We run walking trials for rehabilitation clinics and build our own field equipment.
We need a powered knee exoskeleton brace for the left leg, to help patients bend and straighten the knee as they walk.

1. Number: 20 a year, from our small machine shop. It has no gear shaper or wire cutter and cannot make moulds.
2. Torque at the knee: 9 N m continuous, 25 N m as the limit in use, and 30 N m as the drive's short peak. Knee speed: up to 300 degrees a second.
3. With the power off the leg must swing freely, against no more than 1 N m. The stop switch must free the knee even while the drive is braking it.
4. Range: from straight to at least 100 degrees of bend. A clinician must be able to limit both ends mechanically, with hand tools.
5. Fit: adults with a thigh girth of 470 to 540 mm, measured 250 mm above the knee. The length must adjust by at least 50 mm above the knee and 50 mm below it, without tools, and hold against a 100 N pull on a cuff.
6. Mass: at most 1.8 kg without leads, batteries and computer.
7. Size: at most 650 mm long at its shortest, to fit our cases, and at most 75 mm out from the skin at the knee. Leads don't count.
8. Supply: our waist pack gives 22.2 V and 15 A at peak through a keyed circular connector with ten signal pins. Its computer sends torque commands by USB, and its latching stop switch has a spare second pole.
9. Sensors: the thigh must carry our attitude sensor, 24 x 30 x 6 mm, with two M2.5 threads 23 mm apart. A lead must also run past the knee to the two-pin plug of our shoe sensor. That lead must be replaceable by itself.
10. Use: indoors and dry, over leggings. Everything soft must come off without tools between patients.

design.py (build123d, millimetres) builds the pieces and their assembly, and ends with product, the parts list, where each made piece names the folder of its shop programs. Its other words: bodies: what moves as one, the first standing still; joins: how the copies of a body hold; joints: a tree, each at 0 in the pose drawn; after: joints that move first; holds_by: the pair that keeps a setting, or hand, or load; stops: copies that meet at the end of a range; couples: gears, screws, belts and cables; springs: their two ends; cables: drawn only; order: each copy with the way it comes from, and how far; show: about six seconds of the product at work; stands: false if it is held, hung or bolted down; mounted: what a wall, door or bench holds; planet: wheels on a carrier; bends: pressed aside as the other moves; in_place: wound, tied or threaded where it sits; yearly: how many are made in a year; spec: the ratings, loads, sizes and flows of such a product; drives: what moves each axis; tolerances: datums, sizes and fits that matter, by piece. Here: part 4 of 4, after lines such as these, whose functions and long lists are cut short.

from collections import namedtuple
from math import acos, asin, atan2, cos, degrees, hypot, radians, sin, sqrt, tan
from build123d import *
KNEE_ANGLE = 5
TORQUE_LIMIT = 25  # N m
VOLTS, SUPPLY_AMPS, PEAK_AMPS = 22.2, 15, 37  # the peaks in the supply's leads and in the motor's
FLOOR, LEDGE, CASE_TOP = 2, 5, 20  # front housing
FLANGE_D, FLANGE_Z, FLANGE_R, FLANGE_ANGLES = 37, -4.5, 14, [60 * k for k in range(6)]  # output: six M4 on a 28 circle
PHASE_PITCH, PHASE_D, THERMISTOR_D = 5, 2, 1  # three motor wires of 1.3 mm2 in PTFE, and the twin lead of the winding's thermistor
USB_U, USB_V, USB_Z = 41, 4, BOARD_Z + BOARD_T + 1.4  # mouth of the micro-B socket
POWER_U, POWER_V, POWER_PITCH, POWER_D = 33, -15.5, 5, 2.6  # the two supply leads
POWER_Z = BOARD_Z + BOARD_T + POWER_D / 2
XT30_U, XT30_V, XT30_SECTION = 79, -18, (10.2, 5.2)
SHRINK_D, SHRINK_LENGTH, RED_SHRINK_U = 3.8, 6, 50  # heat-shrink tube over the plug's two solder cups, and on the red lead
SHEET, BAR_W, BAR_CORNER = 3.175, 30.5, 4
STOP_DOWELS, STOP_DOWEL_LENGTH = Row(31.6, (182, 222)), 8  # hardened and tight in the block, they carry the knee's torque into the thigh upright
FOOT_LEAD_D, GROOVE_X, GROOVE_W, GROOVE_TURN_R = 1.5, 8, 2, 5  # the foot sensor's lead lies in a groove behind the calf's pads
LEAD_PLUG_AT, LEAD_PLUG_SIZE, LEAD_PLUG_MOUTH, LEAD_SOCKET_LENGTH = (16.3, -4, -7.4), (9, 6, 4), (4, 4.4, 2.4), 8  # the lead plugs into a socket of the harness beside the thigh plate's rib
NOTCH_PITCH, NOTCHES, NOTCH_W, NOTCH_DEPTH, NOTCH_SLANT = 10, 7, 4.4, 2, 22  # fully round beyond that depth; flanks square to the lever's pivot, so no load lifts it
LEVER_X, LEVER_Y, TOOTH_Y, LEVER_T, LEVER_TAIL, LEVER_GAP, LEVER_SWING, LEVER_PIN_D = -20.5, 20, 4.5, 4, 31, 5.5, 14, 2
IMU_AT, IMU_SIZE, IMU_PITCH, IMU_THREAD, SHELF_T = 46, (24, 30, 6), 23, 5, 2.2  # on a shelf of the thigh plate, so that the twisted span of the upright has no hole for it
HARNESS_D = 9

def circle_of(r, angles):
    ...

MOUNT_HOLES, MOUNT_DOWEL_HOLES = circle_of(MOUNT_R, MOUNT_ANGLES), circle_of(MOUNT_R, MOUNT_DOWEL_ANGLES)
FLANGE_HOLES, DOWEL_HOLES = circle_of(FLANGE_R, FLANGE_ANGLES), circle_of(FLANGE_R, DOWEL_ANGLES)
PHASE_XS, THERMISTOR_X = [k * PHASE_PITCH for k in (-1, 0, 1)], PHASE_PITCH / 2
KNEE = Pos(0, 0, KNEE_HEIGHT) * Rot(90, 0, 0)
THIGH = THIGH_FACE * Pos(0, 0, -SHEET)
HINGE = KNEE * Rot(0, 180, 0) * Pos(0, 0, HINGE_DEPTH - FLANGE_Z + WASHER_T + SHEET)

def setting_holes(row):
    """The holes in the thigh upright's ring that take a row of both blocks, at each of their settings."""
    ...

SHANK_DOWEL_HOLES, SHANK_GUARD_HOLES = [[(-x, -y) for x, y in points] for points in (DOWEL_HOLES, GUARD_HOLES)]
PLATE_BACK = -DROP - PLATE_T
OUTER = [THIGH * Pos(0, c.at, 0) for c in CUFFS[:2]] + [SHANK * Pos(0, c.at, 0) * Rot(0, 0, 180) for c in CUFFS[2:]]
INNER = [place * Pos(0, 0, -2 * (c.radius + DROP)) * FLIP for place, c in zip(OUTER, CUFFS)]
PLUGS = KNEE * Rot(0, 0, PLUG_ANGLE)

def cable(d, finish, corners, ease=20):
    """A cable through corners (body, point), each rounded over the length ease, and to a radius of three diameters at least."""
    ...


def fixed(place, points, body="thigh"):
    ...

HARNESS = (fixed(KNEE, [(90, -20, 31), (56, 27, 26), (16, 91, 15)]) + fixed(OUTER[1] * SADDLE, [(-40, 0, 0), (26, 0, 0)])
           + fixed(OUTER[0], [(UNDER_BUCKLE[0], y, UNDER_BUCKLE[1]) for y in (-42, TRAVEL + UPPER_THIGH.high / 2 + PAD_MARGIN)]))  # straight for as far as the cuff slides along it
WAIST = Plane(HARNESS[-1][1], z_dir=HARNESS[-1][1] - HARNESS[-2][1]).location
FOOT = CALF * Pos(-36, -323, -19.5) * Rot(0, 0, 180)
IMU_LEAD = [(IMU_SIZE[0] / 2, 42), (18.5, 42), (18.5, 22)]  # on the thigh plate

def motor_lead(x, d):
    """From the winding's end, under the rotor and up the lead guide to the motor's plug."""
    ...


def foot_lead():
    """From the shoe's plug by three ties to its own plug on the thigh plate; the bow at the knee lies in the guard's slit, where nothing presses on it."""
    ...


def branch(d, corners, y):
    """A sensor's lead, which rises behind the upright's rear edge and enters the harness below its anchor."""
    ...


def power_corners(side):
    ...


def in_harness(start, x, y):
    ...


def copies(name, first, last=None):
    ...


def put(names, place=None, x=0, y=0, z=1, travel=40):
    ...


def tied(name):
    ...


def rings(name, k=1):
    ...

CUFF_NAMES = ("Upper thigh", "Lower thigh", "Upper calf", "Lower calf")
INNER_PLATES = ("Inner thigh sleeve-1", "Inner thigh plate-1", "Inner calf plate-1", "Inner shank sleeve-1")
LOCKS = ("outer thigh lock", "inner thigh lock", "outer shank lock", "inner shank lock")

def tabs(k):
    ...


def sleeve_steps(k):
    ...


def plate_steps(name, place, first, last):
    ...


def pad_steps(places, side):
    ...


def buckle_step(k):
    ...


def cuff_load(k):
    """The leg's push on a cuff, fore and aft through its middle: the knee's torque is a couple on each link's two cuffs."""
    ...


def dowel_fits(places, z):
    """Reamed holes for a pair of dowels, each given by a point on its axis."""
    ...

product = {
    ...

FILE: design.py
    # Supply: 22.2 V, 15 A peak, from two protected packs in parallel at the waist, through their fuse and one pole of a latching stop switch.
    # Packs, switch, computer and the sensor in the shoe are left out, and the harness ends at their plugs
    #   22.2 V, 15 A: waist plug, red and black leads, XT30 pair, 20 A fuse on the driver board, three half bridges.
    #   12 V, 20 mA for the gate drivers and 3.3 V, 0.1 A for controller, encoder, current amplifiers and lamp: regulators on the driver board.
    #   5 V, 0.2 A: from the computer, through the waist plug, to the inertial unit and the foot sensor, and by USB to the 3.3 V regulator, so that a stop doesn't lose the angle.
    # Stop: the switch's other pole feeds the gate drivers' enable line through the USB lead's fifth core. Open, or with that lead pulled, the bridge is off and the knee swings freely.
    #   A comparator drops the same line above 27.5 V, so braking ends when the packs can't take its current; swung by the leg, the motor gives about 5 V, and no current flows back.
    # Motor: three phase wires and the thermistor's lead, by the keyed motor plug to the bridge; 11 A rated and 37 A for a few seconds. There is no brake.
    # Harness: tied to the thigh plate's saddle, so that a pull from the hip reaches none of its plugs or branches. The foot sensor's lead is stranded for flexing, and is changed at its plug.
    # Encoder: on the board's underside, over the rotor's magnet; it is zeroed with the leg against the extension stop, and no torque is given before that.
    # Commands: USB at 300 Hz, limited to 25 N m; the controller's watchdog zeroes the current when they stop.
    #   It also takes the torque away above 400 degrees a second, and back to 9 N m and then to none as the summed square of the current or either thermistor rises.
    #   The housing's thermistor, on the driver board, lowers the torque from 45 degrees Celsius on, and to none at 50.
    "cables": [
        *[motor_lead(x, PHASE_D) for x in PHASE_XS], motor_lead(THERMISTOR_X, THERMISTOR_D),
        *[cable(POWER_D, colour, fixed(PLUGS, power_corners(side))) for side, colour in ((-1, "#d8321e plastic"), (1, "black rubber"))],
        cable(SHRINK_D, "#d8321e plastic", fixed(PLUGS, [(RED_SHRINK_U, POWER_V - POWER_PITCH / 2, POWER_Z), *power_corners(-1)[1:3]])),
        *[cable(SHRINK_D, "black rubber", fixed(PLUGS, [(u, XT30_V + side * POWER_PITCH / 2, POWER_Z) for u in (XT30_U - SHRINK_LENGTH, XT30_U)])) for side in (-1, 1)],
        *[cable(POWER_D, "black rubber", fixed(PLUGS, [(XT30_U + 21, XT30_V + side * POWER_PITCH / 2, POWER_Z), (109.5 - side * 1.3, XT30_V + side * POWER_PITCH / 2, POWER_Z), (109.5 - side * 1.3, -4, POWER_Z - side * 1.5)])
                + in_harness(0, 1.2, side * 1.5)) for side in (-1, 1)],
        cable(3, "black rubber", fixed(PLUGS, [(USB_U + 27.6, USB_V, USB_Z), (75, USB_V, USB_Z)]) + fixed(KNEE, [(100, -40, 33), (114, -44, 20), (108, -29, 13), (76, -1, 28)]) + in_harness(1, -1.8, 0)),
        branch(2, [(x, y, PLATE_BACK + SHELF_T + IMU_SIZE[2] / 2) for x, y in IMU_LEAD], 2.8),
        branch(FOOT_LEAD_D, [(LEAD_PLUG_AT[0], LEAD_PLUG_AT[1] + LEAD_PLUG_SIZE[0] + LEAD_SOCKET_LENGTH + run, LEAD_PLUG_AT[2]) for run in (0, 5)], -2.8),
        foot_lead(),
        cable(HARNESS_D, "black fabric", HARNESS),
    ],
    "order": [
        {"group": "carrier", "steps": [
            put("Carrier-1"), put(rings("Sun bearing"), KNEE, travel=15), put(copies("Output dowel", 2), KNEE, z=-1, travel=10), put(copies("Planet pin", 3), KNEE, travel=20), put(copies("Shim", 3), KNEE, travel=20),
            put(copies("Planet gear", 3), KNEE, travel=20), put(copies("Needle cage", 3), KNEE, travel=20), put(copies("Shim", 4, 6), KNEE, travel=10), put("Closing plate-1", KNEE, travel=10),
            put(copies("Carrier screw", 3), KNEE, travel=15)]},
        {"group": "stator", "steps": [
            put("Gear holder-1"), put(rings("Carrier bearing", 2), KNEE, z=-1, travel=20), put("Ring gear-1", KNEE, z=-1, travel=15), put("Holder dowel-1", KNEE, z=-1, travel=8),
            put(["Stator stack-1", "Stator windings-1"], KNEE, travel=20)]},
        {"group": "rotor", "steps": [
            put("Rotor hub-1"), put("Sun gear-1", KNEE, z=-1, travel=15), put("Rotor magnet ring-1", KNEE, z=-1, travel=25), put("Encoder magnet-1", KNEE, travel=8)]},
        {"group": "rear housing", "steps": [put("Rear housing-1"), put(rings("Rotor bearing"), KNEE, z=-1, travel=10)]},
        {"group": "driver", "steps": [put("Driver board-1"), put("USB socket-1", KNEE, travel=8), put("Housing thermistor-1", KNEE, travel=8), put("Motor header-1", KNEE, z=-1, travel=8)]},
        {"group": "cover", "steps": [put("Driver cover-1"), put("Lamp window-1", KNEE, travel=8)]},
        {"group": "inner side", "steps": [
            put("Inner thigh upright-1"), put("Hinge washer-1", HINGE, z=-1, travel=8), put("Inner shank upright-1", HINGE, z=-1, travel=10),
            put("Hinge bush-1", HINGE, z=-1, travel=8), put("Hinge pivot-1", HINGE, z=-1, travel=15), put("Hinge cap-1", HINGE, travel=10), put("Hinge screw-1", HINGE, travel=15),
            put("Hook coin-1", HINGE, z=-1, travel=10), put("Knee pad-1", HINGE, z=-1, travel=10),
            *plate_steps(INNER_PLATES[1], INNER[1], 4, 5), *plate_steps(INNER_PLATES[2], INNER[2], 6, 7), *sleeve_steps(1), *sleeve_steps(3), *pad_steps(INNER, 1)]},
        *[{"group": f"stop {k}", "steps": [put(f"Stop block-{k}"), put(copies("Block dowel", 2 * k - 1, 2 * k), KNEE, z=-1, travel=10), put(f"Stop buffer-{k}", KNEE, z=-1, travel=8)]} for k in (1, 2)],
        {"group": "thigh plate", "steps": [
            put("Thigh plate-1"), put("Inertial unit-1", THIGH, travel=12), put(copies("Sensor screw", 2), THIGH, z=-1, travel=12), put(["Foot lead plug-1", "Foot lead socket-1"], THIGH, travel=12), tied("Lead tie-1")]},
        {"group": "calf plate", "steps": [put("Calf plate-1"), tied("Lead tie-2")]},
        put("Front housing-1"), put(rings("Carrier bearing"), KNEE, travel=25), put("@carrier", KNEE, travel=30), put("@stator", KNEE, travel=25),
        put(copies("Holder screw", 6), KNEE, z=-1, travel=12), put("Lead guide-1", KNEE, travel=22), put(copies("Guide screw", 2), KNEE, travel=22),
        put("@rotor", KNEE, travel=30), put("@rear housing", KNEE, travel=12), put(copies("Housing screw", 6), KNEE, travel=15),
        put("Motor plug-1", KNEE, travel=8), put("Wire clip-1", KNEE, travel=8), put(copies("Clip screw", 2), KNEE, travel=8), put("Thermal pad-1", KNEE, travel=8), put("@driver", KNEE, travel=10), put(copies("Board screw", 4), KNEE, travel=10),
        put("Grommet-1", KNEE, travel=10), put("@cover", KNEE, travel=15), put([*copies("Cover screw", 6), "Long cover screw-1"], KNEE, travel=22),
        put("Thigh upright-1", KNEE, z=-1, travel=15), put(copies("Mounting dowel", 2), KNEE, z=-1, travel=15), put(copies("Mounting screw", 8), KNEE, z=-1, travel=12),
        put("Shank upright-1", KNEE, z=-1, travel=12), put(copies("Output screw", 6), KNEE, z=-1, travel=15),
        *[put(name, KNEE, z=-1, travel=15) for name in ("@stop 1", "@stop 2", copies("Block washer", 4), copies("Block screw", 4), "Knee guard-1", copies("Guard screw", 3), "Hook coin-2", "Knee pad-2")],
        put("Adjustable upright-1", THIGH, z=-1, travel=12), put(copies("Lap screw", 2), THIGH, travel=18), put("@thigh plate", THIGH, z=-1, travel=25), put(copies("Lap spacer", 2), THIGH, z=-1, travel=12),
        put(copies("Lap washer", 2), THIGH, z=-1, travel=12), put(copies("Lap nut", 2), THIGH, z=-1, travel=12),
        *plate_steps("@calf plate", OUTER[2], 1, 3), *sleeve_steps(0), *sleeve_steps(2), tied("Lead tie-3"), *pad_steps(OUTER, 0), *[buckle_step(k) for k in range(4)], put("@inner side", HINGE, travel=60),
        *[{"put": [name], "in_place": "threaded"} for k in range(4) for name in (f"{CUFF_NAMES[k]} strap-1", *tabs(k))],  # each strap is trimmed to its wearer, and its tabs are shut on its ends
        put("USB plug-1", PLUGS, 1, 0, 0, 15), put(["Power plug-1", "Power socket-1"], PLUGS, 1, 0, 0, 20), put("Waist plug-1", WAIST, travel=20), put("Foot sensor plug-1", FOOT, 1, 0, 0, 15),
        tied("Cable tie-1"), tied("Harness tie-1"),
    ],
    "show": [{"move": {"knee": 100}, "seconds": 1.6}, {"move": {"knee": -KNEE_ANGLE}, "seconds": 1.2}, {"move": {"knee": 55}, "seconds": 0.7}, {"move": {"knee": 0}, "seconds": 0.7},
             {"move": {name: LEVER_SWING for name in LOCKS}, "seconds": 0.3}, {"move": {"thigh slider": 4 * NOTCH_PITCH, "shank slider": 4 * NOTCH_PITCH}, "seconds": 0.7},
             {"move": {name: 0 for name in LOCKS}, "seconds": 0.3}, {"move": {"knee": 60}, "seconds": 0.8}],
    "stands": False,
    "mounted": ["Thigh plate-1", "Inner thigh plate-1"],  # the wearer's thigh holds them
    "tolerances": {"Front housing": dowel_fits(MOUNT_DOWEL_HOLES, LEDGE / 2), "Thigh upright": dowel_fits(MOUNT_DOWEL_HOLES + setting_holes(STOP_DOWELS), -SHEET / 2),
                   "Stop block": dowel_fits(circle_of(*STOP_DOWELS), 0), "Carrier": dowel_fits(DOWEL_HOLES, FLANGE_Z / 2), "Shank upright": dowel_fits(SHANK_DOWEL_HOLES, -SHEET / 2)},
    "spec": {"grams": 1790, "volts": VOLTS, "watts": 330, "loads": [{"joint": "knee", "newton_metres": TORQUE_LIMIT}, *[cuff_load(k) for k in range(4)]]},
}
